We survey quarries, power lines and forest from the air, and our own workshop assembles and repairs the aircraft that our crews fly.
We need a multirotor mapping drone that carries our lidar and a colour camera, and can lift other equipment between surveys.

1. Volume: 40 a year. The workshop must be able to change a broken arm or leg with hand tools.
2. Sensors that it must take: a spinning 32-channel lidar, 85.3 mm across, 144.2 mm high, 1.0 kg, 12 W at 9 to 18 V, with four M4 threads on a 50 mm square and two 3 mm dowel holes 72 mm apart in its base; a camera 50 mm across and 68 mm high with a 1/4-20 socket and, 11 mm ahead of it, a 3 mm pin hole.
3. Other payload, in place of the sensors: 22.7 kg.
4. Survey flight: 30 minutes, on a 44.4 V supply, at no more than 3 kW in hover.
5. Mass ready for survey: 28 kg at most, for two people to lift.
6. Turning propellers stay within a square of 2.0 m.
7. At survey load, one failed motor must not bring it down.
8. The sensors aim anywhere from level to straight down, and hold that aim while the airframe leans 25° any way. The lidar sees at least 270° of its scan plane past the aircraft.
9. It stands on rough ground sloping 15° any way, with 30 mm under the sensors at every aim, and survives landings at twice its weight with full payload.
10. It works in dust and drizzle, up to 35 °C.
11. Batteries change without tools in five minutes.
12. A person can stop all rotors whatever the autopilot does.
13. Parts cost: 12,000 euros each, without lidar, camera and survey inertial unit.

# The design

**What the aircraft must lift**

The mass budget for survey is 26.8 kg, 1 kg of it for cables. The sensors and their mount take about 3.5 kg of it, so with full payload the aircraft weighs 26.8 − 3.5 + 22.7 = 46 kg. That case sizes motors, arms and legs. The failed motor is judged at 26.8 kg.

**Eight rotors on four arms**

| Layout within 2.0 m | For | Against |
|---|---|---|
| Four rotors | Fewest parts | One failed motor brings it down |
| Eight rotors on eight arms | Up to 2.2 m² of disc, with 586 mm propellers tip to tip | Eight arms, sockets and brackets |
| Eight rotors in pairs on four arms | Half the arms; 2.3 m² of disc | A pair loses about 15 % of its thrust |

The price aim decides for pairs. Propellers of 864 mm on motors 764 mm from the centre sweep 2 × (540 + 432) = 1,944 mm.

Each motor gives 10 kgf, so eight give 8 × 10 × 0.85 = 68 kgf. That is 2.5 times the survey weight and 1.5 times the full weight. With one motor out, its partner carries 26.8 / 4 = 6.7 kgf. This takes about 0.67 × 4.2 = 2.8 N m, and the motor, with a stack of 18 mm, is rated at 2.94 N m. A 15 mm stack would be rated at 2.45 N m. At full payload each motor runs at 23.5 A × 0.119 N m/A = 2.8 N m, which leaves little reserve.

**Energy**

Four packs of 22.2 V and 22 Ah, two in series and two in parallel, hold 1.95 kWh. Thirty minutes at 3 kW uses 77 % of that. Eight motors at their 35 A peak draw 280 A, or 140 A a string, so each string has a 150 A fuse.

The hover power sets the propellers' size. At 736 mm, 44 kg would take about 7 kW, and the survey aircraft 7 × (25.9 / 44)^1.5 = 3.2 kW, over the limit. At 813 mm it would take 3.0 kW, with nothing left for longer legs. At 864 mm, heavier motors included, it takes 7 × (26.8 / 44)^1.5 × 736 / 864 = 2.8 kW, and 7 × (46 / 44)^1.5 × 736 / 864 = 6.4 kW with full payload.

**Arms and their roots**

A pair pushes with 170 N. At the socket's mouth, 507 mm inboard, the moment is 86 N m. A 52 × 30 mm tube with 2 mm walls has a section modulus of about 3,950 mm³, so the stress is 22 MPa.

Carbon tube and sheet would be several times stiffer. Phenolic laminate is cheaper, is routed from stock sheet, and insulates round a 44 V board. The price aim decides for it. The cost is flex: at about 7 GPa, full thrust lifts an arm's tip by some 10 mm.

Each tube sits 71 mm deep in a milled bracket. Two cross bolts through bonded sleeves hold it, both outside the body, where a key reaches them. The bracket passes its moment to the body plates as a couple: 170 × 554 / 177.5 = 530 N in the plane of each plate. The bottom plate is 4 mm thick, since the payload hangs from it; that makes it 2.4 times as stiff as 3 mm.

**Aiming the lidar**

The lidar stands in a U-shaped yoke that tilts, and two spring-wire bows carry the yoke from a roll joint behind it. The alternative is a roll axis up at the hanger plate, 138 mm higher. At 30° of roll, 2.9 kg would then ask 2.9 × 9.81 × 0.138 × 0.5 = 2.0 N m, more than the drive's peak of 1.05 N m. With both axes crossing near the load, and a counterweight opposite the tilt motor, weight asks less than 0.1 N m by estimate, against 0.6 N m rated.

Tilt runs from 30° above level to 120° down, and roll 30° each way. Pins stop each joint just beyond. The roll joint carries the moving group on an overhang: at 2 g, 57 N × 153 / 14 puts 620 N on its rear bearing and 680 N on the front one. A 6803 has a static rating of about 0.9 kN. Dowels and diamond pins locate the sensors; their aim is calibrated after fitting.

**Three legs**

Three feet do not rock on rough ground. The third leg stands behind the roll joint, where the lidar's view is already blocked. A fourth would widen the stance, but adds a leg's cost and another shadow.

The front feet stand 265 mm out and the rear foot 420 mm. With the centre of mass about 403 mm up, the aircraft tips at 25° forward and 17° over a rear side.

A landing at twice the full weight puts 278 N on the rear leg. At its root that gives 278 × 238 / (8 × 43² / 6) = 27 MPa. Each front leg takes 312 N, and its upper slot leaves two 7.5 mm strips, which are pulled and bent: 312 × 86 / (23.5 × 60) + 78 × 29 / 75 = 49 MPa. The lower ends of the blocks that hold the legs pull outward, so an aluminium ring ties them together.

**Pieces and processes at 40 a year**

No piece needs its own mould.

| Pieces | Material | Process and what it asks |
|---|---|---|
| Body plates, deck, legs, yoke plates, lid | Phenolic laminate, 1.5 to 4 mm | Routed; flat outlines, rounded inside corners |
| Arms | Phenolic laminate tube | Sawn, drilled in one jig |
| Brackets, leg and gimbal blocks, motor plates | Aluminium 6061-T6 | Milled; pockets open to a tool |
| Collar ring, hanger plate, ground plane | Aluminium 6061-T6, 3, 4 and 0.5 mm | Laser-cut |
| Joint housings | Aluminium 6061-T6 | Turned |
| Joint shafts | Aluminium 7075-T6 | Turned; seats in one chucking |
| Panels, shrouds, guides, covers | PA12 | Sintered from powder |
| Roll bows | Spring steel 301, 6 mm | Bent, cross-drilled |
| Foot pads | EPDM | Cut from sheet |
| Gasket, arm bungs | Foam | Cut from sheet |

Motors, propellers, controllers, packs, torque motors, bearings, dampers, fan and avionics are bought.

**Leads, air and water**

Six phase leads run inside each arm, through a foam bung that stops rain, and plug into controllers on the bracket. The gimbal's supply and data leads meet in one plug under the belly; loops of cable cross each joint.

Air enters through eight screens under the controllers and leaves by an 80 mm fan behind a louvre. If the controllers lose 3 % of 6.4 kW at full payload, 190 W into 15 l/s warms the air by about 11 K. A foam gasket seals the lid.

The eight motor signals pass relays in a separate cut-off, opened by a button or by its own receiver. While the rotors turn, only the receiver is safe: the button sits on the rear panel, and the rear propellers' tips leave just 2 × (540 − 432) = 216 mm to reach through.

The top plate is an insulator, so an aluminium sheet of 116 × 68 mm, bonded under it and held by the antenna's nut, gives the satellite antenna its ground plane.

**Assembly and service**

Units go on the bottom plate first, then legs and collar, brackets and arms, power board, gimbal, deck, panels and top plate. Packs and lid follow, then the propellers, and the main key goes in last.

Four captive thumb screws free the lid. Each pack has a handle, and the straps stay on the deck. To change an arm, open the body, unplug six bullet plugs and take out two bolts. A leg's plates come off with 14 screws.

**Check against the brief**

| Need | Verdict |
|---|---|
| 40 a year, hand-tool repair | Met: no moulds; arms and legs are screwed on |
| Lidar and camera fit | Met: four M4 on a 50 mm square, pins 72 mm apart, 12 V; camera pin 11 mm ahead of its 1/4-20 screw |
| 22.7 kg payload | Thrust is 1.5 times the weight, but the motors run at 2.8 of their rated 2.94 N m; lift and heat to be tested |
| 30 min, 44.4 V, 3 kW | 2.8 kW in hover by the sum above, and 77 % of the energy even at 3 kW; to be tested |
| 28 kg | 26.8 kg budget, 1.2 kg left for scatter and the longer legs, of which the 3 kW allow 1.0 kg; to be weighed |
| 2.0 m square | Met: 1,944 mm |
| One motor out | 6.7 of 10 kgf, and 2.8 of 2.94 N m; to be tested |
| Aim with 25° of lean | Met: tilt goes 30° beyond the aim at both ends, and roll 30° each way |
| 270° of view | About 302° estimated at level aim; to be tested. Missed straight down: body and front legs hide 55° each side of the zenith, which leaves 250° at most. The lidar must hang lower, on longer legs set wider for the slope; the propellers' tips just reach the scan plane, and what they hide when the airframe leans must still be checked |
| 15° slope | 17° at the worst side on the present legs, from an estimated centre of mass; to be worked out for the longer ones and tested |
| 30 mm under sensors | 35 mm at the worst tilt, before the dampers sag; to be measured |
| Landing at twice the weight | 49 MPa in the present front legs, and more in longer ones; to be worked out for those and tested |
| Dust, drizzle, 35 °C | Not shown: the inlets' 2 mm slits let fine dust reach the open power board, which needs a coating; to be tested |
| Batteries in five minutes | No tools; time to be tested |
| Independent stop | The relays cut all eight signals without the autopilot; that every controller then stops, and the receiver's range, are to be tested |
| 12,000 euros | Not costed; quotes must be added up before release. Laminate, paired rotors and mould-free processes serve it |

Weak spots:
- The arms' flex may trouble the flight control. Their natural frequency must be worked out before release. They would be the first pieces to change to carbon.
- With full payload a lost motor leaves little reserve: the corner opposite must drop to its partner's 10 kgf, so the four lift 2 × 10 + 2 × 17 = 54 kgf at peak torque, against 46. Whether it can still be steered down has to be tested. It could fall on someone, so with full payload it may fly only over ground kept clear of people. I have still to ask whether your crews can keep to that. Flight time falls to about 14 minutes: 1.5 kWh at 6.4 kW.

The model that follows doesn't have the longer legs, the lower lidar and the power board's coating yet. I hold back its release until it has all three, and until the arms' natural frequency and the parts cost are worked out.

design.py (build123d, millimetres) builds the pieces and their assembly, and ends with product, the parts list, where each made piece names the folder of its shop programs. Its other words: bodies: what moves as one, the first standing still; joins: how the copies of a body hold; joints: a tree, each at 0 in the pose drawn; cables: drawn only; order: each copy with the way it comes from, and how far; show: about six seconds of the product at work; carries: the load of its use; yearly: how many are made in a year; spec: the ratings, loads, sizes and flows of such a product; drives: what moves each axis; tools: tool points with their payload; balances: it walks, flies, swims or balances. Part 1 of 4:

FILE: design.py
"""Coaxial eight-rotor survey drone with a 32-channel lidar on a roll and tilt gimbal. The nose points to -y."""
import math

from build123d import *


# ---- Threads and clearances
PITCH = {2.5: 0.45, 3: 0.5, 4: 0.7, 5: 0.8}
CLEAR = {3: 3.4, 4: 4.5}
LEAD_IN, EDGE_BREAK = 0.5, 0.3
BEARING_PRESS, BEARING_GRIP, PIN_PRESS = 0.015, 0.005, 0.02         # outer rings N7, inner rings k5, dowels
PIN_PLAY = 0.02                                                     # of a dowel in the piece that it locates

# ---- Body
PLATE = 3
FLOOR = 4
BODY_Z, BAY = 352, 174          # underside of the body, and the room between its plates
BAY_Z = BODY_Z + FLOOR
TOP_Z = BAY_Z + BAY
PLATE_R = 208
CORNERS = {"rear right": 45, "rear left": 135, "front left": 225, "front right": 315}
SIDES = (0, 90, 180, 270)
PANEL_Y, PANEL_FLAT, PANEL_HALF, PANEL_WALL = 215, 82, 121, 1.6
PANEL_LIP, PANEL_LIP_R, PANEL_HIGH = 2, 197, BAY - 0.3
PANEL_SCREW_Y, PANEL_SCREW_Z = 45, 10                       # from an arm's axis, and from each body plate
LID_R, LID_THICK, LID_FRONT = 192, 1.5, -173.5
LID_TAB, LID_GAP, GASKET_WIDE, GASKET_THICK = (60, 228), 2, 3, 3        # the foam is squeezed by a third
LID_Z = TOP_Z + PLATE + LID_GAP
LID_SCREW, LID_SCREW_THREAD, LID_POST_RECESS = 16, 6, 3.5
LID_RIB_DEEP, LID_RIB_X, LID_RIB_FRONT, LID_RIB_REAR = 15, 135, -98, 112        # outer faces of the frame under the lid, just inside the hatch
HATCH, HATCH_TONGUE = [(138, -101), (138, 110), (112, 140), (70, 152)], 15      # right half
BAR_SIZE, BAR_Y, BAR_WALL, BAR_SCREW_X = (166, 16, 14), -182, 1.6, 70
LAMP_X, LAMP_Z = -23, 6

# ---- Corner brackets: x runs out along the arm from the bracket's face, z from the arm's axis
FACE_R, FACE_WIDE, WING_WIDE, WING_BACK, BRACKET_WALL = 222, 58, 81, 13.6, 2
WING_EAR, WING_PILOT = (100, 18), 1.75                      # behind the panels
NOSE_OUT, NOSE_WIDE, NOSE_UP, NOSE_DOWN = 35, 40, 58, 46
SOCKET_IN, SOCKET_HIGH, SOCKET_PLAY = 37, 66, 0.2
CLEAT = (18, 52, 10)
FACE_SCREW_Y, CLEAT_SCREW_Y, CLEAT_SCREW_X = 20, 10, -12
ROOT_BOLTS = (9, 26)                                        # both in the nose, where a key reaches them from outside
ESC_SIZE, ESC_Y, ESC_SCREW_Z, ESC_PLATE = (19, 35, 84), 50, 30, 2
ESC_PLATE_SCREW_Z = 29.6
PHASE_PITCH, PHASE_Z, ESC_LEAD_X, ESC_LEAD_Z = 6, 4.5, 13, 11           # sockets and leads in a controller's lower end
PHASE_PIN, PHASE_SLEEVE = (3.5, 8), (5, 12)                 # bullet plug: its sleeve passes the grommet and the arm's crush sleeves

# ---- Arms and motor mounts
ARM_Z, MOTOR_R = 431, 764
ARM_HIGH, ARM_WIDE, ARM_WALL, ARM_CORNER = 52, 30, 2, 5
ARM_START, ARM_LONG = 186, 550
ROOT_SLEEVE_D, TIP_SLEEVE_D, BOND_GAP = 8, 7, 0.1
TIP_BOLTS = (-47, -70)                                      # from the motor's axis
MOUNT_D, MOUNT_THICK, TONGUE, SHROUD_WALL, SHROUD_CHEEK = 88, 5, 88, 2, 56
PEG_R, PEG_ANGLES = 39.5, (0, 120, 240)
LEAD_ANGLE, LEAD_Z, GROMMET_D = 25, 13, 12
LEAD_D, LEAD_Y, LEAD_PITCH = 3.5, 8, 5                      # the phase leads in the arm
BUNG_X, BUNG_THICK = -38, 4                                 # from the motor's axis
SEAT_Z = ARM_HIGH / 2 + MOUNT_THICK

# ---- Rotor drive: z from the motor's foot
MOTOR_D, MOTOR_HIGH, BELL_Z = 81, 50, 11
MOTOR_PCD, MOTOR_PILOT = 35, 26                             # motor foot: four M4 on a 35 circle
STATOR_D, STATOR_BORE, STACK_Z, STACK, SLOTS, POLES = 72, 30, 17, 18, 24, 28
RING_BORE, RING_TOP, HUB_Z = 78, 42, 39
MOTOR_THREAD, PILOT_LONG, SHAFT_COLLAR_D = 9, 2, 14
FOOT_FLANGE, VENT_R, VENT_D, BELL_WEB = 3.5, 38, 26, 3
ADAPTER_D, ADAPTER_HIGH, CLAMP_D, CLAMP_THICK = 28, 14, 31, 2.5
PROP_BORE, PROP_PCD, PROP_HUB_D, PROP_HUB = 10, 20, 36, 6   # propeller hub: 10 bore, four M3 on a 20 circle
PROP_Z = MOTOR_HIGH + ADAPTER_HIGH + PROP_HUB / 2
# 34 x 11 inch blade: radius, chord, angle, thickness, rise
BLADE = [(12.5, 20, 0, 4.4, -0.3), (28, 26, 5, 4.8, -0.3), (59, 46, 15, 6.6, -1.2), (94, 65, 20, 6.8, -3.5), (141, 74, 18, 6.3, -3.5), (200, 69, 13, 5.4, -1.2),
         (264, 59, 9.5, 4.2, 1.2), (323, 47, 8, 3.4, 2.9), (370, 36, 7, 2.7, 4.5), (405, 27, 6.5, 2.1, 5.6), (424, 18, 6, 1.6, 6.2), (432, 9, 6, 1.2, 6.5)]
BLADE_ANGLES = {"rear right": (141, 118), "rear left": (45, 45), "front left": (135, 106), "front right": (45, 92)}

# ---- Collar and legs: x runs out from the centre line
COLLAR_R, COLLAR_Z, COLLAR_BORE_R, TAB = 130, 305, 113, 30
COLLAR_HIGH = BODY_Z - COLLAR_Z - PLATE
COLLAR_POSTS = [(120, 0), (-120, 0), (0, -120)]
COLLAR_BLOCK, COLLAR_BLOCK_Y, COLLAR_BLOCK_SCREW_Z = (12, 10, 16), 18, 11
BOOM_NOTCH = [(46, 110), (30, 123.5)]                       # in the ring, right half
HOUSING_NOTCH, HOUSING_NOTCH_R = (176, -72), 50             # in the ring, for the tilt housings at full roll
LEGS, REAR_LEG = (225, 315), 90                             # the rear leg
LEG_THICK, LEG_GAP = 4, 20
LEG_CENTRE, LEG_R, LEG_WIDE, LEG_SLOT = -267, 531.5, 31, 16
LEG_SLOTS = [(14, 7), (26.8, 6.2)]                          # start and length along the arc, degrees
LEG_ROOT_SCREWS = [(138, 334), (138, 316), (156, 324)]
LEG_TOP_SCREWS, LEG_RING_SCREW = (136, 146), 147
FOOT_D, FOOT_THICK, FOOT_PROUD = 30, 10, 5
POST_D, POST_THREAD, POST_STUD = 8, 11, 14
FOOT = (265, FOOT_D / 2)
LEG_SPACERS = [(LEG_CENTRE + (LEG_R + out) * math.cos(math.radians(a)), (LEG_R + out) * math.sin(math.radians(a))) for out, a in ((0, 24), (-7, 11.7), (5, 10))] + [FOOT]
# The rear leg reaches further out than the front pair, which widens the stance to the sides
REAR_CENTRE, REAR_R, REAR_ROOT_WIDE = 59, 361, 40
REAR_SLOTS, REAR_ROOT_SCREWS, REAR_BLOCK_SCREWS = [(7, 12), (38.5, 10)], [(138, 345), (138, 315), (175, 330)], (146, 160)
REAR_FOOT = (REAR_CENTRE + REAR_R, FOOT_D / 2)
REAR_SPACERS = [(REAR_CENTRE + REAR_R * math.cos(math.radians(a)), REAR_R * math.sin(math.radians(a))) for a in (53, 34.5, 22.5)] + [REAR_FOOT]
COMPASS_SIZE, COMPASS_ANGLE, COMPASS_SCREW_Y = (20, 34, 14), 28.5, 11       # in the rear leg, far from the battery leads

# ---- Inside the body
DECK_Z = 432
DECK_TOP = DECK_Z + PLATE
LID_POSTS = [(x, y) for x in (-68.5, 68.5) for y in (-122, 122)]
MID_POSTS = [(-100, 0), (100, 0)]
ANTENNA_AT, ANTENNA_D, ANTENNA_HIGH = (0, -142), 54, 14
GROUND_PLANE, GROUND_PLANE_Y = (116, 68, 0.5), -138         # between the lid posts, the hatch and the lamp's hole
PACK, PACK_X, PAD_THICK, PAD_Y = (64, 193, 76), (-102, -35, 35, 102), 5, 80
PACK_Z, PACK_PLUG_Z, PACK_HANDLE = DECK_TOP + PAD_THICK, 52, (20, 72, 17)
PACK_PLUG, PACK_PLUG_NOSE, PACK_POLES, PACK_LEAD_D = (16, 35, 25), (12, 30, 12), 20, 8.5      # 16 mm2 leads
PACK_GAP = PACK_X[3] - PACK_X[2] - PACK[0]
STRAP_Y, STRAP_WIDE, STRAP_THICK, STRAP_SLOT = 50, 25, 1.2, (4, 30)
GUIDE_FLANGE = 3
SPACER = 10
POWER_BOARD, POWER_HOLES = (160, 120, 2.4), [(x, y) for x in (-74, 74) for y in (-54, 54)]
POWER_TOP = BAY_Z + SPACER + POWER_BOARD[2]
ESC_PLUGS = {"rear right": [(70, 33), (70, 11)], "rear left": [(-70, 11), (-70, 33)], "front left": [(-70, -33), (-70, -11)], "front right": [(70, -11), (70, -33)]}
PLUS_TERMINALS, MINUS_TERMINALS, TERMINAL_HOLE = [(-35, 20), (-16, 20)], [(16, 20), (35, 20)], 6.2
OUTLETS = {name: (x, -54) for name, x in (("logger", -58), ("lidar", -46), ("fan", -34), ("gimbal", -18), ("flight", 4), ("backup", 26), ("cut-off", 42), ("radio", 58))}
FLIGHT_AT, FLIGHT_SIZE, FLIGHT_TRAY, FLIGHT_DAMPER = (0, -158), (82, 44, 16), (112, 56), (10, 18)
FLIGHT_DAMPERS = [(x, y) for x in (-49, 49) for y in (-21, 21)]
# bought boxes: place, size, distance of the two M3 holes from the middle along y
BOXES = {"Logger": ((-154, 0), (56, 96, 30), 35), "Lidar interface": ((152, -28), (52, 66, 25), 25), "Radio": ((152, 42), (38, 57, 15), 20),
         "Fuse box": ((36, 164), (56, 36, 22), 12), "Motor cut-off": ((0, -92), (60, 36, 16), 12)}
KEY_AT, KEY_BOX, KEY_SCREW_Y = (-26, 165), (40, 38, 30), 12
KEY_SIZE, KEY_BLADE, KEY_Y, KEY_Z, KEY_LATCH, KEY_BARB = (32, 18), (26, 14, 12), 226, 16, (10, 30, 1.4), 0.6
SENSOR_AT, SENSOR_Z, SENSOR_SCREW_X = (KEY_AT[0], 118), 20, 18
BUSH_D, SMA_D = 12, 6.35                                    # M12 x 0.75 of the buttons and the antenna; SMA socket, 1/4-36
# on the rear panel: x, and z from the floor
STOP_AT, ARMING_AT, AERIALS_AT, FAN_AT = (22, 50), (-22, 56), [(-66, 14), (66, 14)], (0, 126)
AERIAL_D, AERIAL_LONG = 9, 96
FAN_SIZE, FAN_THICK, FAN_BORE, FAN_SCREWS = 80, 25, 76, 71.5            # standard 80 mm fan
LOUVRE_DEEP, LOUVRE_PITCH = 7, 9
INLETS, INLET_D = [(176, -41), (176, 41)], 28               # under each pair of motor controllers
GRIP_AT, GRIP_D, COMPASS_LEAD_D = (0, 190), 12, 3
PAYLOAD_AT, PAYLOAD_D, PAYLOAD_FLANGE, PAYLOAD_TOP, PAYLOAD_PLUG, PAYLOAD_NOSE = (0, 72), 20, 2.5, 18, (19, 58), (14, 12)

# ---- Gimbal
GIMBAL_Y, GIMBAL_Z = -63, 180
DAMPER, DAMPERS = (20, 30), [(x, y) for x in (-62, 62) for y in (-66, 66)]
HANGER_THICK = 4
HANGER_Z = BODY_Z - DAMPER[1] - HANGER_THICK
GIMBAL_BOARD, GIMBAL_HOLES = (116, 60, 1.6), [(x, y) for x in (-33, 33) for y in (-25, 25)]
GIMBAL_TOP = HANGER_Z + HANGER_THICK + SPACER + GIMBAL_BOARD[2]
GIMBAL_PLUGS = {"supply": (0, -25), "flight": (-17, -25), "imu": (18, -25), "logger": (46, -25),
                "roll motor": (-21, 25), "roll encoder": (-7, 25), "tilt encoder": (7, 25), "tilt motor": (21, 25)}
TRAY_HIGH, TRAY_WALL, TRAY_GAP, TRAY_SCREWS = 21, 1.2, 1, [(-33, 0), (33, 0)]
BOOM_WIDE, BOOM_SCREW_X = 44, 14
BOW_D, BOW_Z, BOW_R, BOW_Y, BOW_START = 6, 17, 85, 92, 28
HUB, CAP_THICK, CAP_GAP, CAP_SCREW_Y = (48, 72, 7), 6, 0.5, 30
BOW_LUG, BOW_LUG_HIGH, BOW_SCREW = 48, 50, 38
BOW_PIN, BOW_PIN_D, BOW_PIN_HOLE = 33, 2.5, 2.6
BOW_TIE, BOW_TIE_ANGLES, YOKE_TIE = (11, BOW_D), (5, 55), (13.3, 5)              # cable ties
YOKE_TIE_ANGLE, YOKE_TIE_HOLE_R, YOKE_TIE_R = -38, 129, 120.7                   # about the middle of the yoke's band
# joint: z from the housing's front face, x toward its cable hole
NECK_D, NECK, HOUSING_D, HOUSING_LONG, COVER_THICK, COVER_HIGH = 34, 12, 72, 46, 2.5, 6
JOINT_BEARING, JOINT_BEARINGS_Z = (17, 26, 5), (0, 14)                          # 6803
TORQUE_D, TORQUE_Z, TORQUE_STACK, TORQUE_BORE = 60, 25, 12, 14
FLANGE_D, FLANGE_Z, FLANGE_SQUARE, FLANGE_PILOT, JOINT_SHAFT_END = 34, -7, 18, 10, 40
JOINT_SCREW_R, JOINT_SCREW_ANGLES = 22.5, (90, 210, 330)
COVER_SCREW_R, COVER_SCREW_ANGLES, JOINT_CABLE_Z = 33, (60, 180, 300), 41.5
# Stops: a pin that turns with the shaft meets two in the housing's carrier, 1.5 degrees beyond the tilt range and 0.5 beyond the roll range
TILT_PIN, TILT_STOPS, ROLL_PIN, ROLL_STOPS = -15, (-59.3, 119.3), 270, (226.7, 313.3)
TILT_PIN_Z, ROLL_PIN_Z, STOP_Z = -15.5, -14, -6             # the tilt pin passes over the heads of the housing's screws
RELIEF, RELIEF_D, SEAT_SHORT = 1.5, 14.5, 0.2               # thread relief behind the rear bearing's seat
WEIGHT_THICK, WEIGHT_BORE, CABLE_SLOT = 8, 17, 3.4
ENCODER_BOARD, ENCODER_Z, ENCODER_HOLE_Y = (30, 30, 1.6), 43, 11.5
ENCODER_PLUG, STOP_D, JOINT_CABLE_D, HOUSING_RIM = (11, 0), 5, 6.5, 37
YOKE_CENTRE_Z, YOKE_R, YOKE_BAND, YOKE_HALF, YOKE_EAR, YOKE_GAP = 46, 145, 26, 126, 64, 30
EAR_D = 20
YOKE_BOTTOM, SADDLE_HIGH, SADDLE_LONG = -88, 30, 104
YOKE_BLOCK, YOKE_BLOCK_SCREWS = 14, (30, -17)
SADDLE_SCREW, SEAT_SCREW_X = (27, -67), 47
SEAT_THICK, SEAT_FLOOR = 12, 5
SEAT_BOTTOM = YOKE_BOTTOM + SADDLE_HIGH
LIDAR_D, LIDAR_HIGH, LIDAR_BASE, LIDAR_SEAM, LIDAR_CAP = 85.3, 144.2, 66, 1, (82, 1.5)
LIDAR_SCREWS = [(x, y) for x in (-25, 25) for y in (-25, 25)]
WINDOW, WINDOW_Z = (45, 37), 95
CAMERA_D, CAMERA_HIGH, CAMERA_Y, CAMERA_PIN_Y, LENS_D, LENS_Z = 50, 68, -47, -58, 24, -45
CAMERA_SEAM = 7
CAMERA_THREAD = 5.5                                                             # ISO 1222 socket: the screw stands 4.5 out
DOWEL_D, DOWEL_LONG, DOWEL_OUT = 3, 8, 3
DIAMOND_D, DIAMOND_LAND, DIAMOND_FLANK = 2.96, 0.8, 30                          # a diamond pin's head, which takes up 0.1 of pitch each way
LIDAR_PINS, IMU_PINS, SADDLE_PINS = ([(-x, y), (x, y)] for x, y in ((36, 0), (12, 35), (26.5, 0)))
IMU_SIZE, IMU_Y, IMU_SCREW_X = (34, 30, 10), 36, 11
LOCK_Z = JOINT_BEARINGS_Z[1] + JOINT_BEARING[2]
TILT_X = YOKE_HALF - FLANGE_Z
BOW_X = TILT_X + NECK / 2
ROLL_Y = BOW_Y + HUB[2] - FLANGE_Z

BELOW = (Align.CENTER, Align.CENTER, Align.MAX)
ABOVE = (Align.CENTER, Align.CENTER, Align.MIN)
FLIP = Rot(180, 0, 0)
X, Y, Z = Vector(1, 0, 0), Vector(0, 1, 0), Vector(0, 0, 1)


# ---------------------------------------------------------------- Features

def polar(r, angle):
    return r * math.cos(math.radians(angle)), r * math.sin(math.radians(angle))


def turned_by(points, angles):
    """The points, repeated at each angle about z."""
    return [tuple(Vector(p).rotate(Axis.Z, a))[:2] for a in angles for p in points]


def facing(x, y, z, way):
    """A place on a face whose normal is way."""
    return Plane((x, y, z), z_dir=way).location


def drill(d, depth):
    Cylinder(d / 2, depth, align=BELOW, mode=Mode.SUBTRACT)


def tap(d, depth):
    """A blind thread, drilled three pitches deeper."""
    drill(d, depth)
    drill(d - PITCH[d], depth + 3 * PITCH[d])


def lead_in(d, size=LEAD_IN):
    Cone(d / 2, d / 2 + size, size, align=BELOW, mode=Mode.SUBTRACT)


def half_section(*corners):
    """The section of a round piece from corners (diameter, z) or (diameter, z, chamfer)."""
    flat, points = [Vector(c[0] / 2, c[1]) for c in corners], []
    for k, (corner, p) in enumerate(zip(corners, flat)):
        points += [p + (flat[n % len(flat)] - p).normalized() * corner[2] for n in (k - 1, k + 1)] if len(corner) > 2 else [p]
    return Plane.XZ * Face(Wire.make_polygon(points))


def tube(outside, bore, length, edge=0.3):
    with BuildPart() as part:
        revolve(half_section((bore, 0), (outside, 0, edge), (outside, length, edge), (bore, length)))
    return part.part


def mirrored(half):
    """The points of a right half, followed by those of the left."""
    return [*half, *[(-x, y) for x, y in half[::-1]]]


def body_outline():
    """A disc with a lug over each corner bracket."""
    with BuildSketch() as outline:
        Circle(PLATE_R)
        with Locations(*[Rot(0, 0, a - 90) for a in CORNERS.values()]):
            Polygon(*mirrored([(75, 190), (53, 210), (FACE_WIDE / 2, FACE_R)]), align=None)
        with Locations(*turned_by([(FACE_R + CLEAT_SCREW_X, s * CLEAT_SCREW_Y) for s in (-1, 1)], CORNERS.values())):
            Circle(CLEAR[4] / 2, mode=Mode.SUBTRACT)
    return outline.sketch


def tab_slots():
    """Slots for the tabs of the eight collar walls."""
    with BuildSketch() as slots:
        with PolarLocations(COLLAR_R - PLATE / 2, 8):
            SlotCenterToCenter(TAB, PLATE + 0.4, rotation=90)
    return slots.sketch


def hatch_outline():
    with BuildSketch() as outline:
        Polygon(*mirrored(HATCH), align=None)
        fillet(outline.vertices(), 7)
    return outline.sketch


# ---------------------------------------------------------------- Body

def make_bottom_plate():
    with BuildPart() as part:
        with BuildSketch():
            add(body_outline())
            add(tab_slots(), mode=Mode.SUBTRACT)
            with Locations(*LID_POSTS, *MID_POSTS, *DAMPERS, *COLLAR_SCREWS):
                Circle(CLEAR[4] / 2, mode=Mode.SUBTRACT)
            with Locations(*POWER_HOLES, *UNIT_FEET):
                Circle(CLEAR[3] / 2, mode=Mode.SUBTRACT)
            with Locations(PAYLOAD_AT):
                Circle(PAYLOAD_D / 2 + 0.1, mode=Mode.SUBTRACT)
            with Locations(GRIP_AT):
                Circle(GRIP_D / 2, mode=Mode.SUBTRACT)
            with Locations(*turned_by(INLETS, CORNERS.values())):       # cooling air comes in here
                Circle(INLET_D / 2, mode=Mode.SUBTRACT)
        extrude(amount=FLOOR)
    return part.part


def make_inlet_screen():
    """Keeps grit and grass out of an air inlet"""
    spigot, bore = INLET_D - 0.3, INLET_D - 2.3
    with BuildPart() as part:
        revolve(half_section((0, -FLOOR), (spigot, -FLOOR, 0.3), (spigot, 0), (INLET_D + 4, 0), (INLET_D + 4, 1.2), (bore, 1.2), (bore, 1.5 - FLOOR), (0, 1.5 - FLOOR)))
        with BuildSketch(Plane.XY.offset(-FLOOR)):
            with GridLocations(3, 0, 8, 1):
                Rectangle(2, bore)
            Circle(bore / 2 - 0.3, mode=Mode.INTERSECT)
        extrude(amount=1.5, mode=Mode.SUBTRACT)
    return part.part


def make_top_plate():
    with BuildPart() as part:
        with BuildSketch() as hatch:                        # the packs go in here, with room for fingers beside their plugs
            Polygon(*mirrored(HATCH), align=None)
            with Locations(*[(x, y - HATCH_TONGUE / 2) for x, y in LID_POSTS if y > 0]):
                Rectangle(HATCH_TONGUE, 60, align=(Align.CENTER, Align.MIN), mode=Mode.SUBTRACT)
            fillet(hatch.vertices(), 7)
        opening = hatch.sketch
        with BuildSketch() as plate:
            add(body_outline())
            add(opening, mode=Mode.SUBTRACT)
            with Locations(ANTENNA_AT):
                Circle(BUSH_D / 2 + 0.1, mode=Mode.SUBTRACT)
            with Locations(*LID_POSTS):
                Circle(CLEAR[4] / 2, mode=Mode.SUBTRACT)
            with Locations((-BAR_SCREW_X, BAR_Y), (BAR_SCREW_X, BAR_Y)):
                Circle(CLEAR[3] / 2, mode=Mode.SUBTRACT)
            with Locations((LAMP_X, BAR_Y + 3)):
                Circle(4, mode=Mode.SUBTRACT)
        extrude(plate.sketch, amount=PLATE)
    return part.part


def make_ground_plane():
    """For the satellite antenna, under the top plate, which is an insulator"""
    with BuildPart() as part:
        with BuildSketch():
            with Locations((0, GROUND_PLANE_Y)):
                RectangleRounded(GROUND_PLANE[0], GROUND_PLANE[1], 4)
            with Locations(ANTENNA_AT):
                Circle(BUSH_D / 2 + 0.1, mode=Mode.SUBTRACT)
        extrude(amount=-GROUND_PLANE[2])
    return part.part


def make_lid_gasket():
    """Soft closed-cell foam round the hatch, ASTM D1056 grade 2A0"""
    with BuildPart() as part:
        with BuildSketch():
            offset(hatch_outline(), GASKET_WIDE)
            add(hatch_outline(), mode=Mode.SUBTRACT)
        extrude(amount=GASKET_THICK)
    return part.part


def make_lid():
    with BuildPart() as part:
        with BuildSketch() as outline:
            Circle(LID_R)
            RectangleRounded(*LID_TAB, 12, align=(Align.CENTER, Align.MIN))     # overhangs the rear panel, for the fingers
            fillet(outline.vertices().filter_by(lambda v: v.Y > 0 and abs(math.hypot(v.X, v.Y) - LID_R) < 0.01 and abs(v.X) < LID_TAB[0]), 10)
            with Locations((0, LID_FRONT)):
                Rectangle(2 * LID_R, LID_R, align=(Align.CENTER, Align.MAX), mode=Mode.SUBTRACT)
            with Locations((ANTENNA_AT[0], ANTENNA_AT[1] - ANTENNA_D / 2)):     # round the antenna
                SlotCenterToCenter(ANTENNA_D, ANTENNA_D + 3, rotation=90, mode=Mode.SUBTRACT)
            with Locations(*LID_POSTS):
                Circle(CLEAR[4] / 2, mode=Mode.SUBTRACT)
        extrude(amount=LID_THICK)
    return part.part


def lid_rib(long):
    """A strip of the lid's laminate, bonded on edge under it. Four form a frame that keeps the lid on its gasket between the screws"""
    with BuildPart() as part:
        with BuildSketch():
            Rectangle(long, LID_RIB_DEEP, align=(Align.CENTER, Align.MAX))
        extrude(amount=LID_THICK)
    return part.part


def make_lid_cross_rib():
    return lid_rib(2 * LID_RIB_X)


def make_lid_side_rib():
    return lid_rib(LID_RIB_REAR - LID_RIB_FRONT - 2 * LID_THICK)


def make_light_bar():
    long, deep, high = BAR_SIZE
    with BuildPart() as part:
        Box(long, deep, high, align=ABOVE)
        fillet(part.edges().filter_by(Axis.Z) + part.edges().group_by(Axis.Z)[-1], 1)
        Box(long - 2 * BAR_WALL, deep - 2 * BAR_WALL, high - BAR_WALL, align=ABOVE, mode=Mode.SUBTRACT)
        with Locations((-BAR_SCREW_X, 0), (BAR_SCREW_X, 0)):
            Box(8, deep - BAR_WALL, high - 1, align=ABOVE)
        with Locations((LAMP_X, -deep / 2 + 3)):
            Box(9, 5, high - 1, align=ABOVE)
        with Locations(*[facing(s * BAR_SCREW_X, 0, 0, -Z) for s in (-1, 1)]):
            drill(2.3, 10)
        with Locations(facing(LAMP_X, -deep / 2, LAMP_Z, -Y)):
            drill(4, 4)
            drill(3.3, 6)
    return part.part


def make_panel():
    slant = PANEL_HALF - PANEL_FLAT
    skin = [(-PANEL_HALF, slant - PANEL_Y), (-PANEL_FLAT, -PANEL_Y), (PANEL_FLAT, -PANEL_Y), (PANEL_HALF, slant - PANEL_Y)]
    back = PANEL_WALL / math.sqrt(2)
    (x, y), bend = inner = [(PANEL_HALF - back, slant - PANEL_Y + back), (PANEL_FLAT - PANEL_WALL * math.tan(math.pi / 8), PANEL_WALL - PANEL_Y)]
    with BuildPart() as part:
        with BuildSketch():
            Polygon(*skin, *mirrored(inner), align=None)
        extrude(amount=PANEL_HIGH)
        fillet(part.edges().filter_by(Axis.Z).group_by(Axis.Y)[0], 3)
        # lips close the gap to the round plates, and end short of the brackets' ears
        with BuildSketch(Plane.XY, Plane.XY.offset(PANEL_HIGH - PANEL_LIP)):
            Polygon(*mirrored([bend, (x - 9, y - 9), (x - 19, y + 1)]), align=None)
            Circle(PANEL_LIP_R - 3, mode=Mode.SUBTRACT)
        extrude(amount=PANEL_LIP)
        with Locations(*[Rot(0, 0, 270 + 45 * s) * facing(PANEL_SCREW_R, -s * PANEL_SCREW_Y, z, X) for s in (-1, 1) for z in (PANEL_SCREW_Z, BAY - PANEL_SCREW_Z)]):
            Cylinder(1.35, 4 * PANEL_WALL, mode=Mode.SUBTRACT)
        with Locations((-45, 1 - PANEL_Y, 0), (45, 1 - PANEL_Y, 0)):       # ribs
            Box(PANEL_WALL, 6, PANEL_HIGH, align=(Align.CENTER, Align.MIN, Align.MIN))
    return part.part


def louvre():
    """Slats that slope down and out, in a ring; z points out of the panel and y down."""
    with BuildPart() as part:
        with GridLocations(0, LOUVRE_PITCH, 1, 8), Locations(Pos(0, 0, LOUVRE_DEEP / 2) * Rot(45, 0, 0)):
            Box(FAN_SIZE, 2 * LOUVRE_DEEP, 1.2)
        Cylinder(FAN_BORE / 2 + 1, LOUVRE_DEEP, align=ABOVE, mode=Mode.INTERSECT)
        revolve(half_section((FAN_BORE, 0), (FAN_BORE + 2 * PANEL_WALL, 0), (FAN_BORE + 2 * PANEL_WALL, LOUVRE_DEEP), (FAN_BORE, LOUVRE_DEEP)))
    return part.part


def make_rear_panel():
    """Carries the fan, the buttons and the aerials; the main key goes in through it"""
    with BuildPart() as part:
        add(make_panel(), rotation=(0, 0, 180))
        with Locations(on_rear(FAN_AT)):
            drill(FAN_BORE, PANEL_WALL)
            add(louvre())
            with GridLocations(FAN_SCREWS, FAN_SCREWS, 2, 2):
                drill(CLEAR[3], PANEL_WALL)
        with Locations(on_rear(STOP_AT), on_rear(ARMING_AT)):
            drill(BUSH_D + 0.3, PANEL_WALL)
        with Locations(*[on_rear(at) for at in AERIALS_AT]):
            drill(SMA_D + 0.35, PANEL_WALL)
        with BuildSketch(Plane(on_rear((KEY_AT[0], KEY_Z)))):
            RectangleRounded(KEY_SIZE[0] + 1, KEY_SIZE[1] + 1, 2.5)
        extrude(amount=-PANEL_WALL, mode=Mode.SUBTRACT)
    return part.part


def make_corner_bracket():
    low, high = BAY_Z - ARM_Z, TOP_Z - ARM_Z
    back = WING_BACK + BRACKET_WALL
    with BuildPart() as part:
        with BuildSketch(Plane.XY.offset(low)):             # hat section between the body plates
            Rectangle(back, FACE_WIDE, align=(Align.MAX, Align.CENTER))
            with Locations((-BRACKET_WALL, 0)):
                Rectangle(back, FACE_WIDE - 2 * BRACKET_WALL, align=(Align.MAX, Align.CENTER), mode=Mode.SUBTRACT)
        extrude(amount=BAY)
        chamfer(part.faces().sort_by(Axis.X)[-1].edges(), EDGE_BREAK)
        with BuildSketch(Plane.YZ.offset(-back)) as wings:  # the panels lie on these, and are screwed to their ears
            with Locations((0, (low + high) / 2)):
                Rectangle(WING_WIDE, BAY)
                with GridLocations(0, BAY - WING_EAR[1], 1, 2):
                    Rectangle(*WING_EAR)
                fillet(wings.vertices().filter_by(lambda v: abs(abs(v.X) - WING_WIDE / 2) < 0.01 and low + 1 < v.Y < high - 1), 6.5)
                Rectangle(FACE_WIDE - 2 * BRACKET_WALL, BAY, mode=Mode.SUBTRACT)
                with GridLocations(2 * PANEL_SCREW_Y, BAY - 2 * PANEL_SCREW_Z, 2, 2):
                    Circle(WING_PILOT / 2, mode=Mode.SUBTRACT)
        extrude(amount=BRACKET_WALL)
        with BuildSketch(Plane.YZ):                         # nose
            with Locations((0, (NOSE_UP - NOSE_DOWN) / 2)):
                RectangleRounded(NOSE_WIDE, NOSE_UP + NOSE_DOWN, 3)
        extrude(amount=NOSE_OUT)
        with BuildSketch(Plane.YZ):                         # socket, with a web to each wall of the hat
            RectangleRounded(NOSE_WIDE, SOCKET_HIGH, 3)
        extrude(amount=-SOCKET_IN)
        with BuildSketch(Plane.YZ) as web:
            Rectangle(FACE_WIDE - BRACKET_WALL, SOCKET_HIGH)
            with Locations(*[(0, s * (SOCKET_HIGH / 2 + 7)) for s in (-1, 1)]):
                Rectangle(FACE_WIDE - BRACKET_WALL, 14)
                SlotOverall(FACE_WIDE - 2 * BRACKET_WALL, 14, mode=Mode.SUBTRACT)
            with Locations(*[(0, s * (SOCKET_HIGH / 2 + 14)) for s in (-1, 1)]):
                Rectangle(FACE_WIDE, 14, mode=Mode.SUBTRACT)
        extrude(amount=-back)
        with BuildSketch(Plane.YZ.offset(-back)):           # pocket in the nose
            with Locations((0, (SOCKET_HIGH / 2 + NOSE_UP) / 2 - 0.5)):
                RectangleRounded(NOSE_WIDE - 4, NOSE_UP - SOCKET_HIGH / 2 - 3, 7)
        extrude(amount=back + NOSE_OUT - 3, mode=Mode.SUBTRACT)
        with BuildSketch(Plane.XY.offset(-NOSE_DOWN)):      # pocket under the nose
            with Locations((NOSE_OUT / 2, 0)):
                RectangleRounded(NOSE_OUT - 4, NOSE_WIDE - 6, 5.5)
        extrude(amount=NOSE_DOWN - ARM_HIGH / 2 - 3, mode=Mode.SUBTRACT)
        with BuildSketch(Plane.YZ):
            RectangleRounded(ARM_WIDE + SOCKET_PLAY, ARM_HIGH + SOCKET_PLAY, ARM_CORNER - 0.5)
        extrude(amount=SOCKET_IN, both=True, mode=Mode.SUBTRACT)
        chamfer(part.faces().sort_by(Axis.X)[-1].inner_wires()[0].edges(), LEAD_IN)
        with Locations(*[facing(x, NOSE_WIDE / 2, 0, Y) for x in ROOT_BOLTS]):
            drill(5.2, NOSE_WIDE)
        with Locations(*[facing(0, s * FACE_SCREW_Y, z, X) for s in (-1, 1) for z in (low + CLEAT[2] / 2, high - CLEAT[2] / 2)]):
            drill(CLEAR[4], BRACKET_WALL)
        with Locations(*[facing(-SOCKET_IN, 0, s * ESC_PLATE_SCREW_Z, -X) for s in (-1, 1)]):
            tap(3, 8)
    return part.part


def make_corner_cleat():
    """Ties a bracket to a body plate; its origin lies on the bracket's face, at its own mid-height."""
    deep, wide, high = CLEAT
    with BuildPart() as part:
        with BuildSketch(Plane.XY.offset(-high / 2)) as outline:
            Polygon(*[(-BRACKET_WALL - x, y) for x, y in ((0, -wide / 2), (0, wide / 2), (deep - 5, wide / 2), (deep, wide / 2 - 12), (deep, 12 - wide / 2), (deep - 5, -wide / 2))], align=None)
            with Locations(*[(CLEAT_SCREW_X, s * CLEAT_SCREW_Y) for s in (-1, 1)]):
                Circle(2, mode=Mode.SUBTRACT)
        extrude(amount=high)
        with Locations(*[facing(-BRACKET_WALL, s * FACE_SCREW_Y, 0, X) for s in (-1, 1)]):
            tap(4, 9.5)
    return part.part


def make_esc_plate():
    """Carries two motor controllers and leads their heat into the bracket"""
    with BuildPart() as part:
        with BuildSketch():
            RectangleRounded(2 * ESC_Y + ESC_SIZE[1], ESC_SIZE[2], 6)
            RectangleRounded(ARM_WIDE - 2 * ARM_WALL, ARM_HIGH - 2 * ARM_WALL, 3, mode=Mode.SUBTRACT)
            with Locations(*[(0, s * ESC_PLATE_SCREW_Z) for s in (-1, 1)], *[(a * ESC_Y, b * ESC_SCREW_Z) for a in (-1, 1) for b in (-1, 1)]):
                Circle(CLEAR[3] / 2, mode=Mode.SUBTRACT)
        extrude(amount=ESC_PLATE)
    return part.part


def make_deck():
    """Battery deck"""
    with BuildPart() as part:
        with BuildSketch() as outline:
            Polygon(*mirrored([(50, -108), (58, -130), (93, -130), (143, -80), (143, 80), (93, 130), (58, 130), (50, 108)]), align=None)
            fillet(outline.vertices(), 10)
            with Locations(*LID_POSTS, *MID_POSTS):
                Circle(CLEAR[4] / 2, mode=Mode.SUBTRACT)
            with GridLocations(2 * (PACK_X[3] + PACK[0] / 2) + STRAP_SLOT[0], 2 * STRAP_Y, 2, 2):
                RectangleRounded(*STRAP_SLOT, 1.6, mode=Mode.SUBTRACT)
            with GridLocations(0, 2 * STRAP_Y, 1, 2):
                RectangleRounded(2 * PACK_X[2] - PACK[0], STRAP_SLOT[1], 1.6, mode=Mode.SUBTRACT)
            with GridLocations(96, 0, 2, 1):
                RectangleRounded(68, 126, 12, mode=Mode.SUBTRACT)
        extrude(amount=PLATE)
    return part.part


def make_deck_post():
    long = DECK_Z - BAY_Z
    with BuildPart() as part:
        revolve(half_section((0, 0), (POST_D, 0, 0.3), (POST_D, long, 0.3), (0, long)))
        with Locations(facing(0, 0, 0, -Z), facing(0, 0, long, Z)):
            tap(4, POST_THREAD)
    return part.part


def make_lid_post():
    """Its stud goes through guide and deck into a deck post"""
    long = TOP_Z - DECK_TOP - GUIDE_FLANGE
    with BuildPart() as part:
        revolve(half_section((0, -POST_STUD), (4, -POST_STUD, 0.5), (4, -2), (3, -2), (3, 0), (POST_D, 0, 0.3), (POST_D, long, 0.3), (0, long)))
        with Locations((0, 0, long)):
            tap(4, POST_THREAD)
            drill(CLEAR[4], LID_POST_RECESS)                # the lid's screw comes free before it meets its retainer
    return part.part


def make_pack_guide():
    """End stop for the four packs"""
    y, (post_x, post_y) = PACK[1] / 2 + 0.5, LID_POSTS[-1]
    with BuildPart() as part:
        with BuildSketch():
            Polygon(*mirrored([(120, y), (120, y + 5), (post_x + 10, post_y + 8), (post_x - 10, post_y + 8), (post_x - 24, y + 10)]), align=None)
            with Locations(*[p for p in LID_POSTS if p[1] > 0]):
                Circle(CLEAR[4] / 2, mode=Mode.SUBTRACT)
        extrude(amount=GUIDE_FLANGE)
        with Locations((0, y, 0)):
            Box(240, 3, 18, align=(Align.CENTER, Align.MIN, Align.MIN))
        chamfer(part.edges().group_by(Axis.Z)[-1].sort_by(Axis.Y)[0], 1.5)
    return part.part


def make_pack_pad():
    with BuildPart() as part:
        with BuildSketch():
            RectangleRounded(256, 14, 2)
        extrude(amount=PAD_THICK)
    return part.part


def make_pack_cushion():
    """Lets two neighbouring packs swell"""
    with BuildPart() as part:
        with BuildSketch():
            RectangleRounded(PACK[2] - 8, PACK[1] - 13, 6)
        extrude(amount=PACK_GAP)
    return part.part


def make_flight_tray():
    with BuildPart() as part:
        with BuildSketch():
            RectangleRounded(*FLIGHT_TRAY, 7)
            RectangleRounded(50, 20, 6, mode=Mode.SUBTRACT)
            with Locations(*FLIGHT_DAMPERS):
                Circle(CLEAR[3] / 2, mode=Mode.SUBTRACT)
        extrude(amount=PLATE)
    return part.part


def bare_board(size, holes, hole_d):
    with BuildPart() as part:
        with BuildSketch():
            RectangleRounded(size[0], size[1], 3)
            with Locations(*holes):
                Circle(hole_d / 2, mode=Mode.SUBTRACT)
        extrude(amount=size[2])
    return part.part


def make_power_board():
    with BuildPart() as part:
        add(bare_board(POWER_BOARD, POWER_HOLES, 3.2))
        with Locations(*on_top(PLUS_TERMINALS + MINUS_TERMINALS, POWER_BOARD[2])):
            drill(TERMINAL_HOLE, POWER_BOARD[2])
    return part.part


def make_gimbal_board():
    return bare_board(GIMBAL_BOARD, GIMBAL_HOLES, 3.2)


def make_board_tray():
    """Shields the gimbal board from spray from below and from the sides; the belly is its roof"""
    long, wide = (size + 2 * TRAY_GAP for size in GIMBAL_BOARD[:2])
    with BuildPart() as part:
        with BuildSketch():
            RectangleRounded(long + 2 * TRAY_WALL, wide + 2 * TRAY_WALL, 4 + TRAY_WALL)
        extrude(amount=TRAY_HIGH)
        with BuildSketch(Plane.XY.offset(TRAY_WALL)):
            RectangleRounded(long, wide, 4)
            with Locations(*TRAY_SCREWS):
                Circle(3.5, mode=Mode.SUBTRACT)
        extrude(amount=TRAY_HIGH, mode=Mode.SUBTRACT)
        with Locations(*on_top(TRAY_SCREWS, SPACER - 3)):
            Cylinder(3.5, TRAY_HIGH, align=ABOVE, mode=Mode.SUBTRACT)
        with Locations(*underneath(TRAY_SCREWS, 0)):
            drill(2.3, SPACER)
        with Locations(*on_top(GIMBAL_HOLES, TRAY_WALL)):   # the spacers pass, and water drains beside them
            drill(7.5, TRAY_WALL)
    return part.part


def make_encoder_board():
    return bare_board(ENCODER_BOARD, [(0, s * ENCODER_HOLE_Y) for s in (-1, 1)], 2.7)


# ---------------------------------------------------------------- Collar and legs

def make_collar_ring():
    with BuildPart() as part:
        with BuildSketch() as outline:
            RegularPolygon(COLLAR_R + PLATE, 8, major_radius=False, rotation=22.5)
            with Locations(*[Rot(0, 0, a - 90) for a in LEGS]):
                Polygon(*mirrored([(54, COLLAR_R), (16, 144), (LEG_GAP / 2 - 0.5, 144), (LEG_GAP / 2 - 2, 154)]), align=None)
            with Locations(Rot(0, 0, REAR_LEG - 90)):
                Polygon(*mirrored([(54, COLLAR_R), (LEG_GAP / 2 - 2, REAR_BLOCK_SCREWS[1] + 6)]), align=None)
            fillet(outline.vertices().filter_by(lambda v: 144 < math.hypot(v.X, v.Y) < 144.5), 2)
            with Locations(*mirrored([HOUSING_NOTCH])):
                Circle(HOUSING_NOTCH_R, mode=Mode.SUBTRACT)
            with BuildSketch(mode=Mode.SUBTRACT) as bore:
                RegularPolygon(COLLAR_BORE_R, 8, major_radius=False, rotation=22.5)
                Polygon(*mirrored(BOOM_NOTCH), align=None)
                fillet(bore.vertices().filter_by(lambda v: v.Y < COLLAR_BORE_R - 1), 20)
            add(tab_slots(), mode=Mode.SUBTRACT)
            with Locations(*RING_SCREWS):
                Circle(CLEAR[4] / 2, mode=Mode.SUBTRACT)
            with Locations(*COLLAR_BLOCK_FEET):
                Circle(CLEAR[3] / 2, mode=Mode.SUBTRACT)
        extrude(amount=PLATE)
    return part.part


def make_collar_wall():
    long = round(2 * (COLLAR_R - PLATE) * math.tan(math.pi / 8) - 0.2)
    with BuildPart() as part:
        with BuildSketch():
            Rectangle(long, COLLAR_HIGH)
            Rectangle(TAB, COLLAR_HIGH + 2 * PLATE - 0.4)
            with GridLocations(TAB + 3.2, COLLAR_HIGH, 2, 2):       # reliefs at the tabs
                Circle(1.6, mode=Mode.SUBTRACT)
        extrude(amount=PLATE)
    return part.part


def make_leg_wall():
    """The collar's wall behind a front leg, which is screwed to a block."""
    with BuildPart() as part:
        add(make_collar_wall())
        with Locations((COLLAR_BLOCK_Y, COLLAR_BLOCK_SCREW_Z - COLLAR_HIGH / 2, PLATE)):
            drill(CLEAR[3], PLATE)
    return part.part


def make_collar_block():
    """Ties a wall to the ring; its origin lies on both"""
    deep, wide, high = COLLAR_BLOCK
    with BuildPart() as part:
        Box(deep, wide, high, align=(Align.MAX, Align.CENTER, Align.MIN))
        with Locations(facing(0, 0, COLLAR_BLOCK_SCREW_Z, X), facing(-deep / 2, 0, 0, -Z)):
            tap(3, 6.5)
    return part.part


def make_collar_post():
    with BuildPart() as part:
        revolve(half_section((0, 0), (POST_D, 0, 0.3), (POST_D, COLLAR_HIGH, 0.3), (0, COLLAR_HIGH)))
        with Locations(facing(0, 0, 0, -Z), facing(0, 0, COLLAR_HIGH, Z)):
            tap(4, POST_THREAD)
    return part.part


def make_leg_block():
    low = COLLAR_Z + PLATE
    with BuildPart() as part:
        with BuildSketch():
            Polygon((COLLAR_R + 0.2, low), (163, low), (163, 329), (151, BODY_Z), (COLLAR_R + 0.2, BODY_Z), align=None)
            with Locations(*LEG_ROOT_SCREWS):
                Circle(2, mode=Mode.SUBTRACT)
        extrude(amount=LEG_GAP / 2, both=True)
        with Locations(*[facing(r, BODY_Z, 0, Y) for r in LEG_TOP_SCREWS], facing(LEG_RING_SCREW, low, 0, -Y)):
            tap(4, 10.5)
    return part.part


def make_rear_leg_block():
    low = COLLAR_Z + PLATE
    with BuildPart() as part:
        with BuildSketch():
            Polygon((COLLAR_R + 0.2, low), (170, low), (182, 324), (182, 336), (170, BODY_Z), (COLLAR_R + 0.2, BODY_Z), align=None)
            with Locations((151, (low + BODY_Z) / 2)):
                RectangleRounded(35, 15, 5.5, mode=Mode.SUBTRACT)
            with Locations(*REAR_ROOT_SCREWS):
                Circle(2, mode=Mode.SUBTRACT)
        extrude(amount=LEG_GAP / 2, both=True)
        with Locations(*[facing(r, z, 0, way) for r in REAR_BLOCK_SCREWS for z, way in ((BODY_Z, Y), (low, -Y))]):
            tap(4, 10.5)
    return part.part


def leg_outline(centre, r, root_wide, slots, holes):
    """An arch about (centre, 0), from the collar to its toe."""
    toe, root, heel_x, heel_z = LEG_WIDE / 2, root_wide / 2, COLLAR_R + 1, COLLAR_Z + PLATE + 1
    toe_z = FOOT_PROUD + toe
    point = lambda out, z: (centre + math.sqrt((r + out) ** 2 - z ** 2), z)
    with BuildSketch() as outline:
        with BuildLine():
            RadiusArc(point(root, BODY_Z), point(toe, toe_z), r + root)
            ThreePointArc(point(toe, toe_z), (point(0, toe_z)[0], FOOT_PROUD), point(-toe, toe_z))
            RadiusArc(point(-root, heel_z), point(-toe, toe_z), r - root)
            Polyline(point(-root, heel_z), (heel_x, heel_z), (heel_x, BODY_Z), point(root, BODY_Z))
        make_face()
        fillet(outline.vertices().sort_by_distance(point(-root, heel_z))[0], 2)
        for start, size in slots:
            SlotArc(Edge.make_circle(r, Plane((centre, 0, 0)), start, start + size), LEG_SLOT, mode=Mode.SUBTRACT)
        with Locations(*holes):
            Circle(4.3 / 2, mode=Mode.SUBTRACT)
    return outline.sketch


def make_leg_plate():
    with BuildPart() as part:
        extrude(leg_outline(LEG_CENTRE, LEG_R, LEG_WIDE, LEG_SLOTS, LEG_ROOT_SCREWS + LEG_SPACERS), amount=LEG_THICK, dir=Z)
    return part.part


def make_rear_leg_plate():
    with BuildPart() as part:
        extrude(leg_outline(REAR_CENTRE, REAR_R, REAR_ROOT_WIDE, REAR_SLOTS, REAR_ROOT_SCREWS + REAR_SPACERS), amount=LEG_THICK, dir=Z)
        with Locations(along_rear_leg(COMPASS_ANGLE)), Locations(*on_top(COMPASS_FEET, LEG_THICK)):
            drill(CLEAR[3], LEG_THICK)
    return part.part


def make_leg_spacer():
    return tube(POST_D, 4, LEG_GAP)


def make_foot_pad():
    with BuildPart() as part:
        with BuildSketch():
            Circle(FOOT_D / 2)
            Circle(POST_D / 2, mode=Mode.SUBTRACT)
        extrude(amount=FOOT_THICK)
    return part.part


# ---------------------------------------------------------------- Arms

def make_arm():
    with BuildPart() as part:
        with BuildSketch(Plane.YZ):
            RectangleRounded(ARM_WIDE, ARM_HIGH, ARM_CORNER)
            RectangleRounded(ARM_WIDE - 2 * ARM_WALL, ARM_HIGH - 2 * ARM_WALL, ARM_CORNER - ARM_WALL, mode=Mode.SUBTRACT)
        extrude(amount=ARM_LONG)
        with Locations(*[facing(FACE_R + x - ARM_START, ARM_WIDE / 2, 0, Y) for x in ROOT_BOLTS]):
            drill(ROOT_SLEEVE_D, ARM_WIDE)
        with Locations(*[(MOTOR_R + x - ARM_START, 0, ARM_HIGH / 2) for x in TIP_BOLTS]):
            drill(TIP_SLEEVE_D, ARM_HIGH)
    return part.part


def make_root_sleeve():
    """Keeps the cross bolt from crushing the tube"""
    return tube(ROOT_SLEEVE_D - BOND_GAP, 5.2, ARM_WIDE)


def make_tip_sleeve():
    return tube(TIP_SLEEVE_D - BOND_GAP, 4.3, ARM_HIGH)


def make_arm_bung():
    """Foam round the phase leads: it keeps rain from running down the arm into the body"""
    with BuildPart() as part:
        with BuildSketch():
            RectangleRounded(ARM_WIDE - 2 * ARM_WALL, ARM_HIGH - 2 * ARM_WALL, ARM_CORNER - ARM_WALL)
            with Locations((LEAD_Y, -LEAD_Z), (-LEAD_Y, LEAD_Z)):
                SlotCenterToCenter(2 * LEAD_PITCH, LEAD_D, rotation=90, mode=Mode.SUBTRACT)
        extrude(amount=BUNG_THICK)
    return part.part


def make_motor_plate():
    with BuildPart() as part:
        with BuildSketch() as outline:
            Circle(MOUNT_D / 2)
            with Locations((-TONGUE / 2, 0)):
                RectangleRounded(TONGUE, ARM_WIDE, 6)
            fillet(outline.vertices().filter_by(lambda v: abs(math.hypot(v.X, v.Y) - MOUNT_D / 2) < 0.01 and v.X < 0), 10)
            Circle(MOTOR_PILOT / 2, mode=Mode.SUBTRACT)
            with PolarLocations(MOTOR_PCD / 2, 4, 45):
                Circle(4.3 / 2, mode=Mode.SUBTRACT)
            with Locations(*[(x, 0) for x in TIP_BOLTS]):
                Circle(4.3 / 2, mode=Mode.SUBTRACT)
            with Locations(*[polar(PEG_R, a) for a in PEG_ANGLES]):
                Circle(3.4 / 2, mode=Mode.SUBTRACT)
            for start in (-115, -32, 51):                   # cooling air
                SlotArc(Edge.make_circle(29.5, Plane.XY, start + 7, start + 57), 12, mode=Mode.SUBTRACT)
        extrude(amount=MOUNT_THICK)
        with Locations((0, 0, MOUNT_THICK)):
            lead_in(MOTOR_PILOT)
    return part.part


def make_mount_shroud():
    r = MOUNT_D / 2
    with BuildPart() as part:
        with BuildSketch(Plane.XY.offset(-ARM_HIGH / 2)):
            Circle(r)
            Rectangle(SHROUD_CHEEK, ARM_WIDE + 0.6 + 2 * SHROUD_WALL, align=(Align.MAX, Align.CENTER))     # cheeks along the arm
            Circle(r - SHROUD_WALL, mode=Mode.SUBTRACT)
            with Locations((-r, 0)):
                Rectangle(r, ARM_WIDE + 0.6, mode=Mode.SUBTRACT)
            with Locations(*[polar(PEG_R, a) for a in PEG_ANGLES]):
                Circle(3.2)
        extrude(amount=ARM_HIGH)
        with Locations(*[polar(PEG_R, a) for a in PEG_ANGLES]):
            Cylinder(1.5, ARM_HIGH + 6)
        with Locations(*GROMMET_SEATS):                     # a flat seat for each grommet
            Cylinder(9, 3, align=BELOW)
            with Locations((0, 0, 1)):
                drill(GROMMET_D, 5)
    return part.part

# ---------------------------------------------------------------- Rotor drive

def make_motor_base():
    """The fixed part of the bought motor; its bearings are left out"""
    bore, pilot, top = PROP_BORE + 0.06, MOTOR_PILOT - 0.05, HUB_Z - 0.1
    with BuildPart() as part:
        revolve(half_section((bore, -PILOT_LONG), (pilot, -PILOT_LONG, 0.4), (pilot, 0), (76, 0, LEAD_IN), (76, FOOT_FLANGE, LEAD_IN), (43, FOOT_FLANGE), (43, 13.5, LEAD_IN),
                             (35, 13.5), (35, STACK_Z), (STATOR_BORE, STACK_Z), (STATOR_BORE, top, LEAD_IN), (bore, top)))
        with PolarLocations(VENT_R, 4):                     # vents
            Cylinder(VENT_D / 2, FOOT_FLANGE, align=ABOVE, mode=Mode.SUBTRACT)
        with Locations(*underneath(MOTOR_FEET, 0)):
            tap(4, MOTOR_THREAD)
    return part.part


def make_motor_bell():
    """The turning part of the bought motor: magnet ring, vented cap and shaft, with a collar at each end for the thrust."""
    foot, web, nose, top = -PILOT_LONG - 0.1, MOTOR_HIGH - BELL_WEB, PROP_BORE - 0.04, PROP_Z + PROP_HUB / 2 + 2
    with BuildPart() as part:
        revolve(half_section((0, foot - 2), (SHAFT_COLLAR_D, foot - 2, 0.3), (SHAFT_COLLAR_D, foot), (PROP_BORE, foot), (PROP_BORE, HUB_Z), (ADAPTER_D, HUB_Z), (ADAPTER_D, web),
                             (RING_BORE, web), (RING_BORE, BELL_Z), (MOTOR_D, BELL_Z, LEAD_IN), (MOTOR_D, RING_TOP - 0.3), (MOTOR_D - 0.6, RING_TOP), (MOTOR_D, RING_TOP + 0.3),
                             (MOTOR_D, MOTOR_HIGH, 1.5), (SHAFT_COLLAR_D, MOTOR_HIGH), (SHAFT_COLLAR_D, MOTOR_HIGH + 2, 0.3), (nose, MOTOR_HIGH + 2), (nose, top, LEAD_IN), (0, top)))
        with Locations((0, 0, STACK_Z + STACK / 2)), PolarLocations(STATOR_D / 2 + 0.5, POLES):        # magnets
            Box(2.8, 6.5, STACK + 1, align=(Align.MIN, Align.CENTER, Align.CENTER))
        with Locations((0, 0, MOTOR_HIGH)), PolarLocations(26, 6):      # vents
            drill(18, BELL_WEB)
        with Locations(*on_top(PROP_HOLES, MOTOR_HIGH)):
            drill(3, MOTOR_HIGH - HUB_Z)
    return part.part


def make_prop_adapter():
    with BuildPart() as part:
        revolve(half_section((SHAFT_COLLAR_D + 0.2, 0, 0.3), (ADAPTER_D, 0, LEAD_IN), (ADAPTER_D, ADAPTER_HIGH, LEAD_IN), (PROP_BORE, ADAPTER_HIGH), (PROP_BORE, 2.1, 0.3), (SHAFT_COLLAR_D + 0.2, 2.1)))
        with Locations((0, 0, ADAPTER_HIGH)), PolarLocations(PROP_PCD / 2, 4):
            drill(3.2, ADAPTER_HIGH)
    return part.part


def make_prop_clamp():
    with BuildPart() as part:
        revolve(half_section((PROP_BORE + 0.2, 0), (CLAMP_D, 0), (CLAMP_D, CLAMP_THICK, 0.8), (PROP_BORE + 0.2, CLAMP_THICK)))
        with Locations((0, 0, CLAMP_THICK)), PolarLocations(PROP_PCD / 2, 4):
            drill(3.2, CLAMP_THICK)
    return part.part


def make_motor_stator():
    """Wound lamination stack with its lead block"""
    with BuildPart() as part:
        with BuildSketch(Plane.XY.offset(STACK_Z)):
            Circle(STATOR_D / 2)
            Circle(STATOR_D / 2 - 2, mode=Mode.SUBTRACT)
            with PolarLocations(STATOR_D / 2, SLOTS, 180 / SLOTS):
                Rectangle(6, 2, mode=Mode.SUBTRACT)
            with PolarLocations(28.5, SLOTS):
                Rectangle(12, 3)
            Circle(23.2)
            Circle(STATOR_BORE / 2, mode=Mode.SUBTRACT)
        extrude(amount=STACK)
        with Locations((0, 0, STACK_Z + STACK / 2)), PolarLocations(28.7, SLOTS):
            Box(9.6, 5.8, STACK + 7)
        with Locations(Rot(0, 0, LEAD_ANGLE) * Pos(29, 0, 5)):
            Box(8, 14, 9, align=ABOVE)
    return part.part


def blade_section(r, chord, angle, thick, rise):
    """A cambered section with its leading edge toward +y."""
    shape = [(-0.6, 0.06), (-0.25, 0.42), (0.1, 0.58), (0.33, 0.42), (0.4, 0), (0.33, -0.36), (0.1, -0.42), (-0.25, -0.24), (-0.6, -0.06)]
    points = [Vector(u * chord, v * thick) for u, v in shape]
    wire = Wire([Edge.make_spline(points, parameters=[0, 3, 6, 8.5, 10, 11.5, 14, 17, 20]), Edge.make_line(points[-1], points[0])])
    return Plane((r, 0, rise), x_dir=Y, z_dir=X) * Rot(0, 0, angle) * wire


def propeller(blade):
    with BuildPart() as part:
        Cylinder(PROP_HUB_D / 2, PROP_HUB, rotation=(0, 0, 90))
        with PolarLocations(0, 2):
            add(blade)
        with Locations((0, 0, PROP_HUB / 2)):
            drill(PROP_BORE, PROP_HUB)
            with PolarLocations(PROP_PCD / 2, 4):
                drill(3.2, PROP_HUB)
    return part.part


def make_propeller_ccw():
    return propeller(Solid.make_loft([blade_section(*row) for row in BLADE]))


def make_propeller_cw():
    return propeller(Solid.make_loft([blade_section(*row) for row in BLADE]).mirror(Plane.XZ))


# ---------------------------------------------------------------- Gimbal

def make_hanger_plate():
    """The gimbal hangs from four dampers by this plate"""
    tail = ROLL_Y + NECK
    with BuildPart() as part:
        with BuildSketch() as outline:
            Polygon(*mirrored([(74, -78), (74, 78), (BOOM_WIDE / 2 + 4, tail)]), align=None)
            fillet(outline.vertices(), 10)
            with Locations(*DAMPERS):
                Circle(CLEAR[4] / 2, mode=Mode.SUBTRACT)
            with Locations(*GIMBAL_HOLES, *TRAY_SCREWS):
                Circle(CLEAR[3] / 2, mode=Mode.SUBTRACT)
            with Locations(*[(s * BOOM_SCREW_X, ROLL_Y + NECK / 2) for s in (-1, 1)]):
                Circle(CLEAR[4] / 2, mode=Mode.SUBTRACT)
            with Locations((0, 68)):                        # for the payload plug and the cables
                RectangleRounded(56, 52, 12, mode=Mode.SUBTRACT)
            with Locations((0, -52)):
                RectangleRounded(92, 34, 10, mode=Mode.SUBTRACT)
            RectangleRounded(50, 54, 10, mode=Mode.SUBTRACT)
            with GridLocations(104, 0, 2, 1):
                RectangleRounded(22, 64, 10, mode=Mode.SUBTRACT)
        extrude(amount=HANGER_THICK)
    return part.part


def joint_seat(stops):
    """Bore, screw holes and stop pin holes of a piece that a joint's housing is screwed to."""
    with Locations((0, 0, NECK)):
        drill(NECK_D, NECK)
        lead_in(NECK_D)
        with Locations(*[polar(JOINT_SCREW_R, a) for a in JOINT_SCREW_ANGLES]):
            drill(CLEAR[3], NECK)
        with Locations(*[polar(JOINT_SCREW_R, a) for a in stops]):
            drill(STOP_D - PIN_PRESS, NECK)


def flange_seat(thick, pin_angle):
    """Pilot bore, screw holes and stop pin hole of a piece that a joint's shaft is screwed to."""
    with Locations((0, 0, FLANGE_Z)):
        drill(FLANGE_PILOT, thick)
        lead_in(FLANGE_PILOT)
        with GridLocations(FLANGE_SQUARE, FLANGE_SQUARE, 2, 2):
            drill(CLEAR[3], thick)
        with Locations(polar(JOINT_SCREW_R, pin_angle)):
            drill(STOP_D - PIN_PRESS, thick)


def make_boom():
    top = HANGER_Z - GIMBAL_Z
    with BuildPart() as part:
        with BuildSketch() as outline:
            Circle(28)
            Rectangle(top, BOOM_WIDE, align=(Align.MIN, Align.CENTER))
            fillet(outline.vertices().filter_by(lambda v: 1 < v.X < 28 and abs(v.Y) > 1), 12)
            with Locations(((top + 12) / 2, 0)):
                RectangleRounded(top - 44, BOOM_WIDE - 11, 8, mode=Mode.SUBTRACT)
        extrude(amount=NECK)
        joint_seat(ROLL_STOPS)
        with Locations(*[facing(top, s * BOOM_SCREW_X, NECK / 2, X) for s in (-1, 1)]):
            tap(4, 10.5)
    return part.part
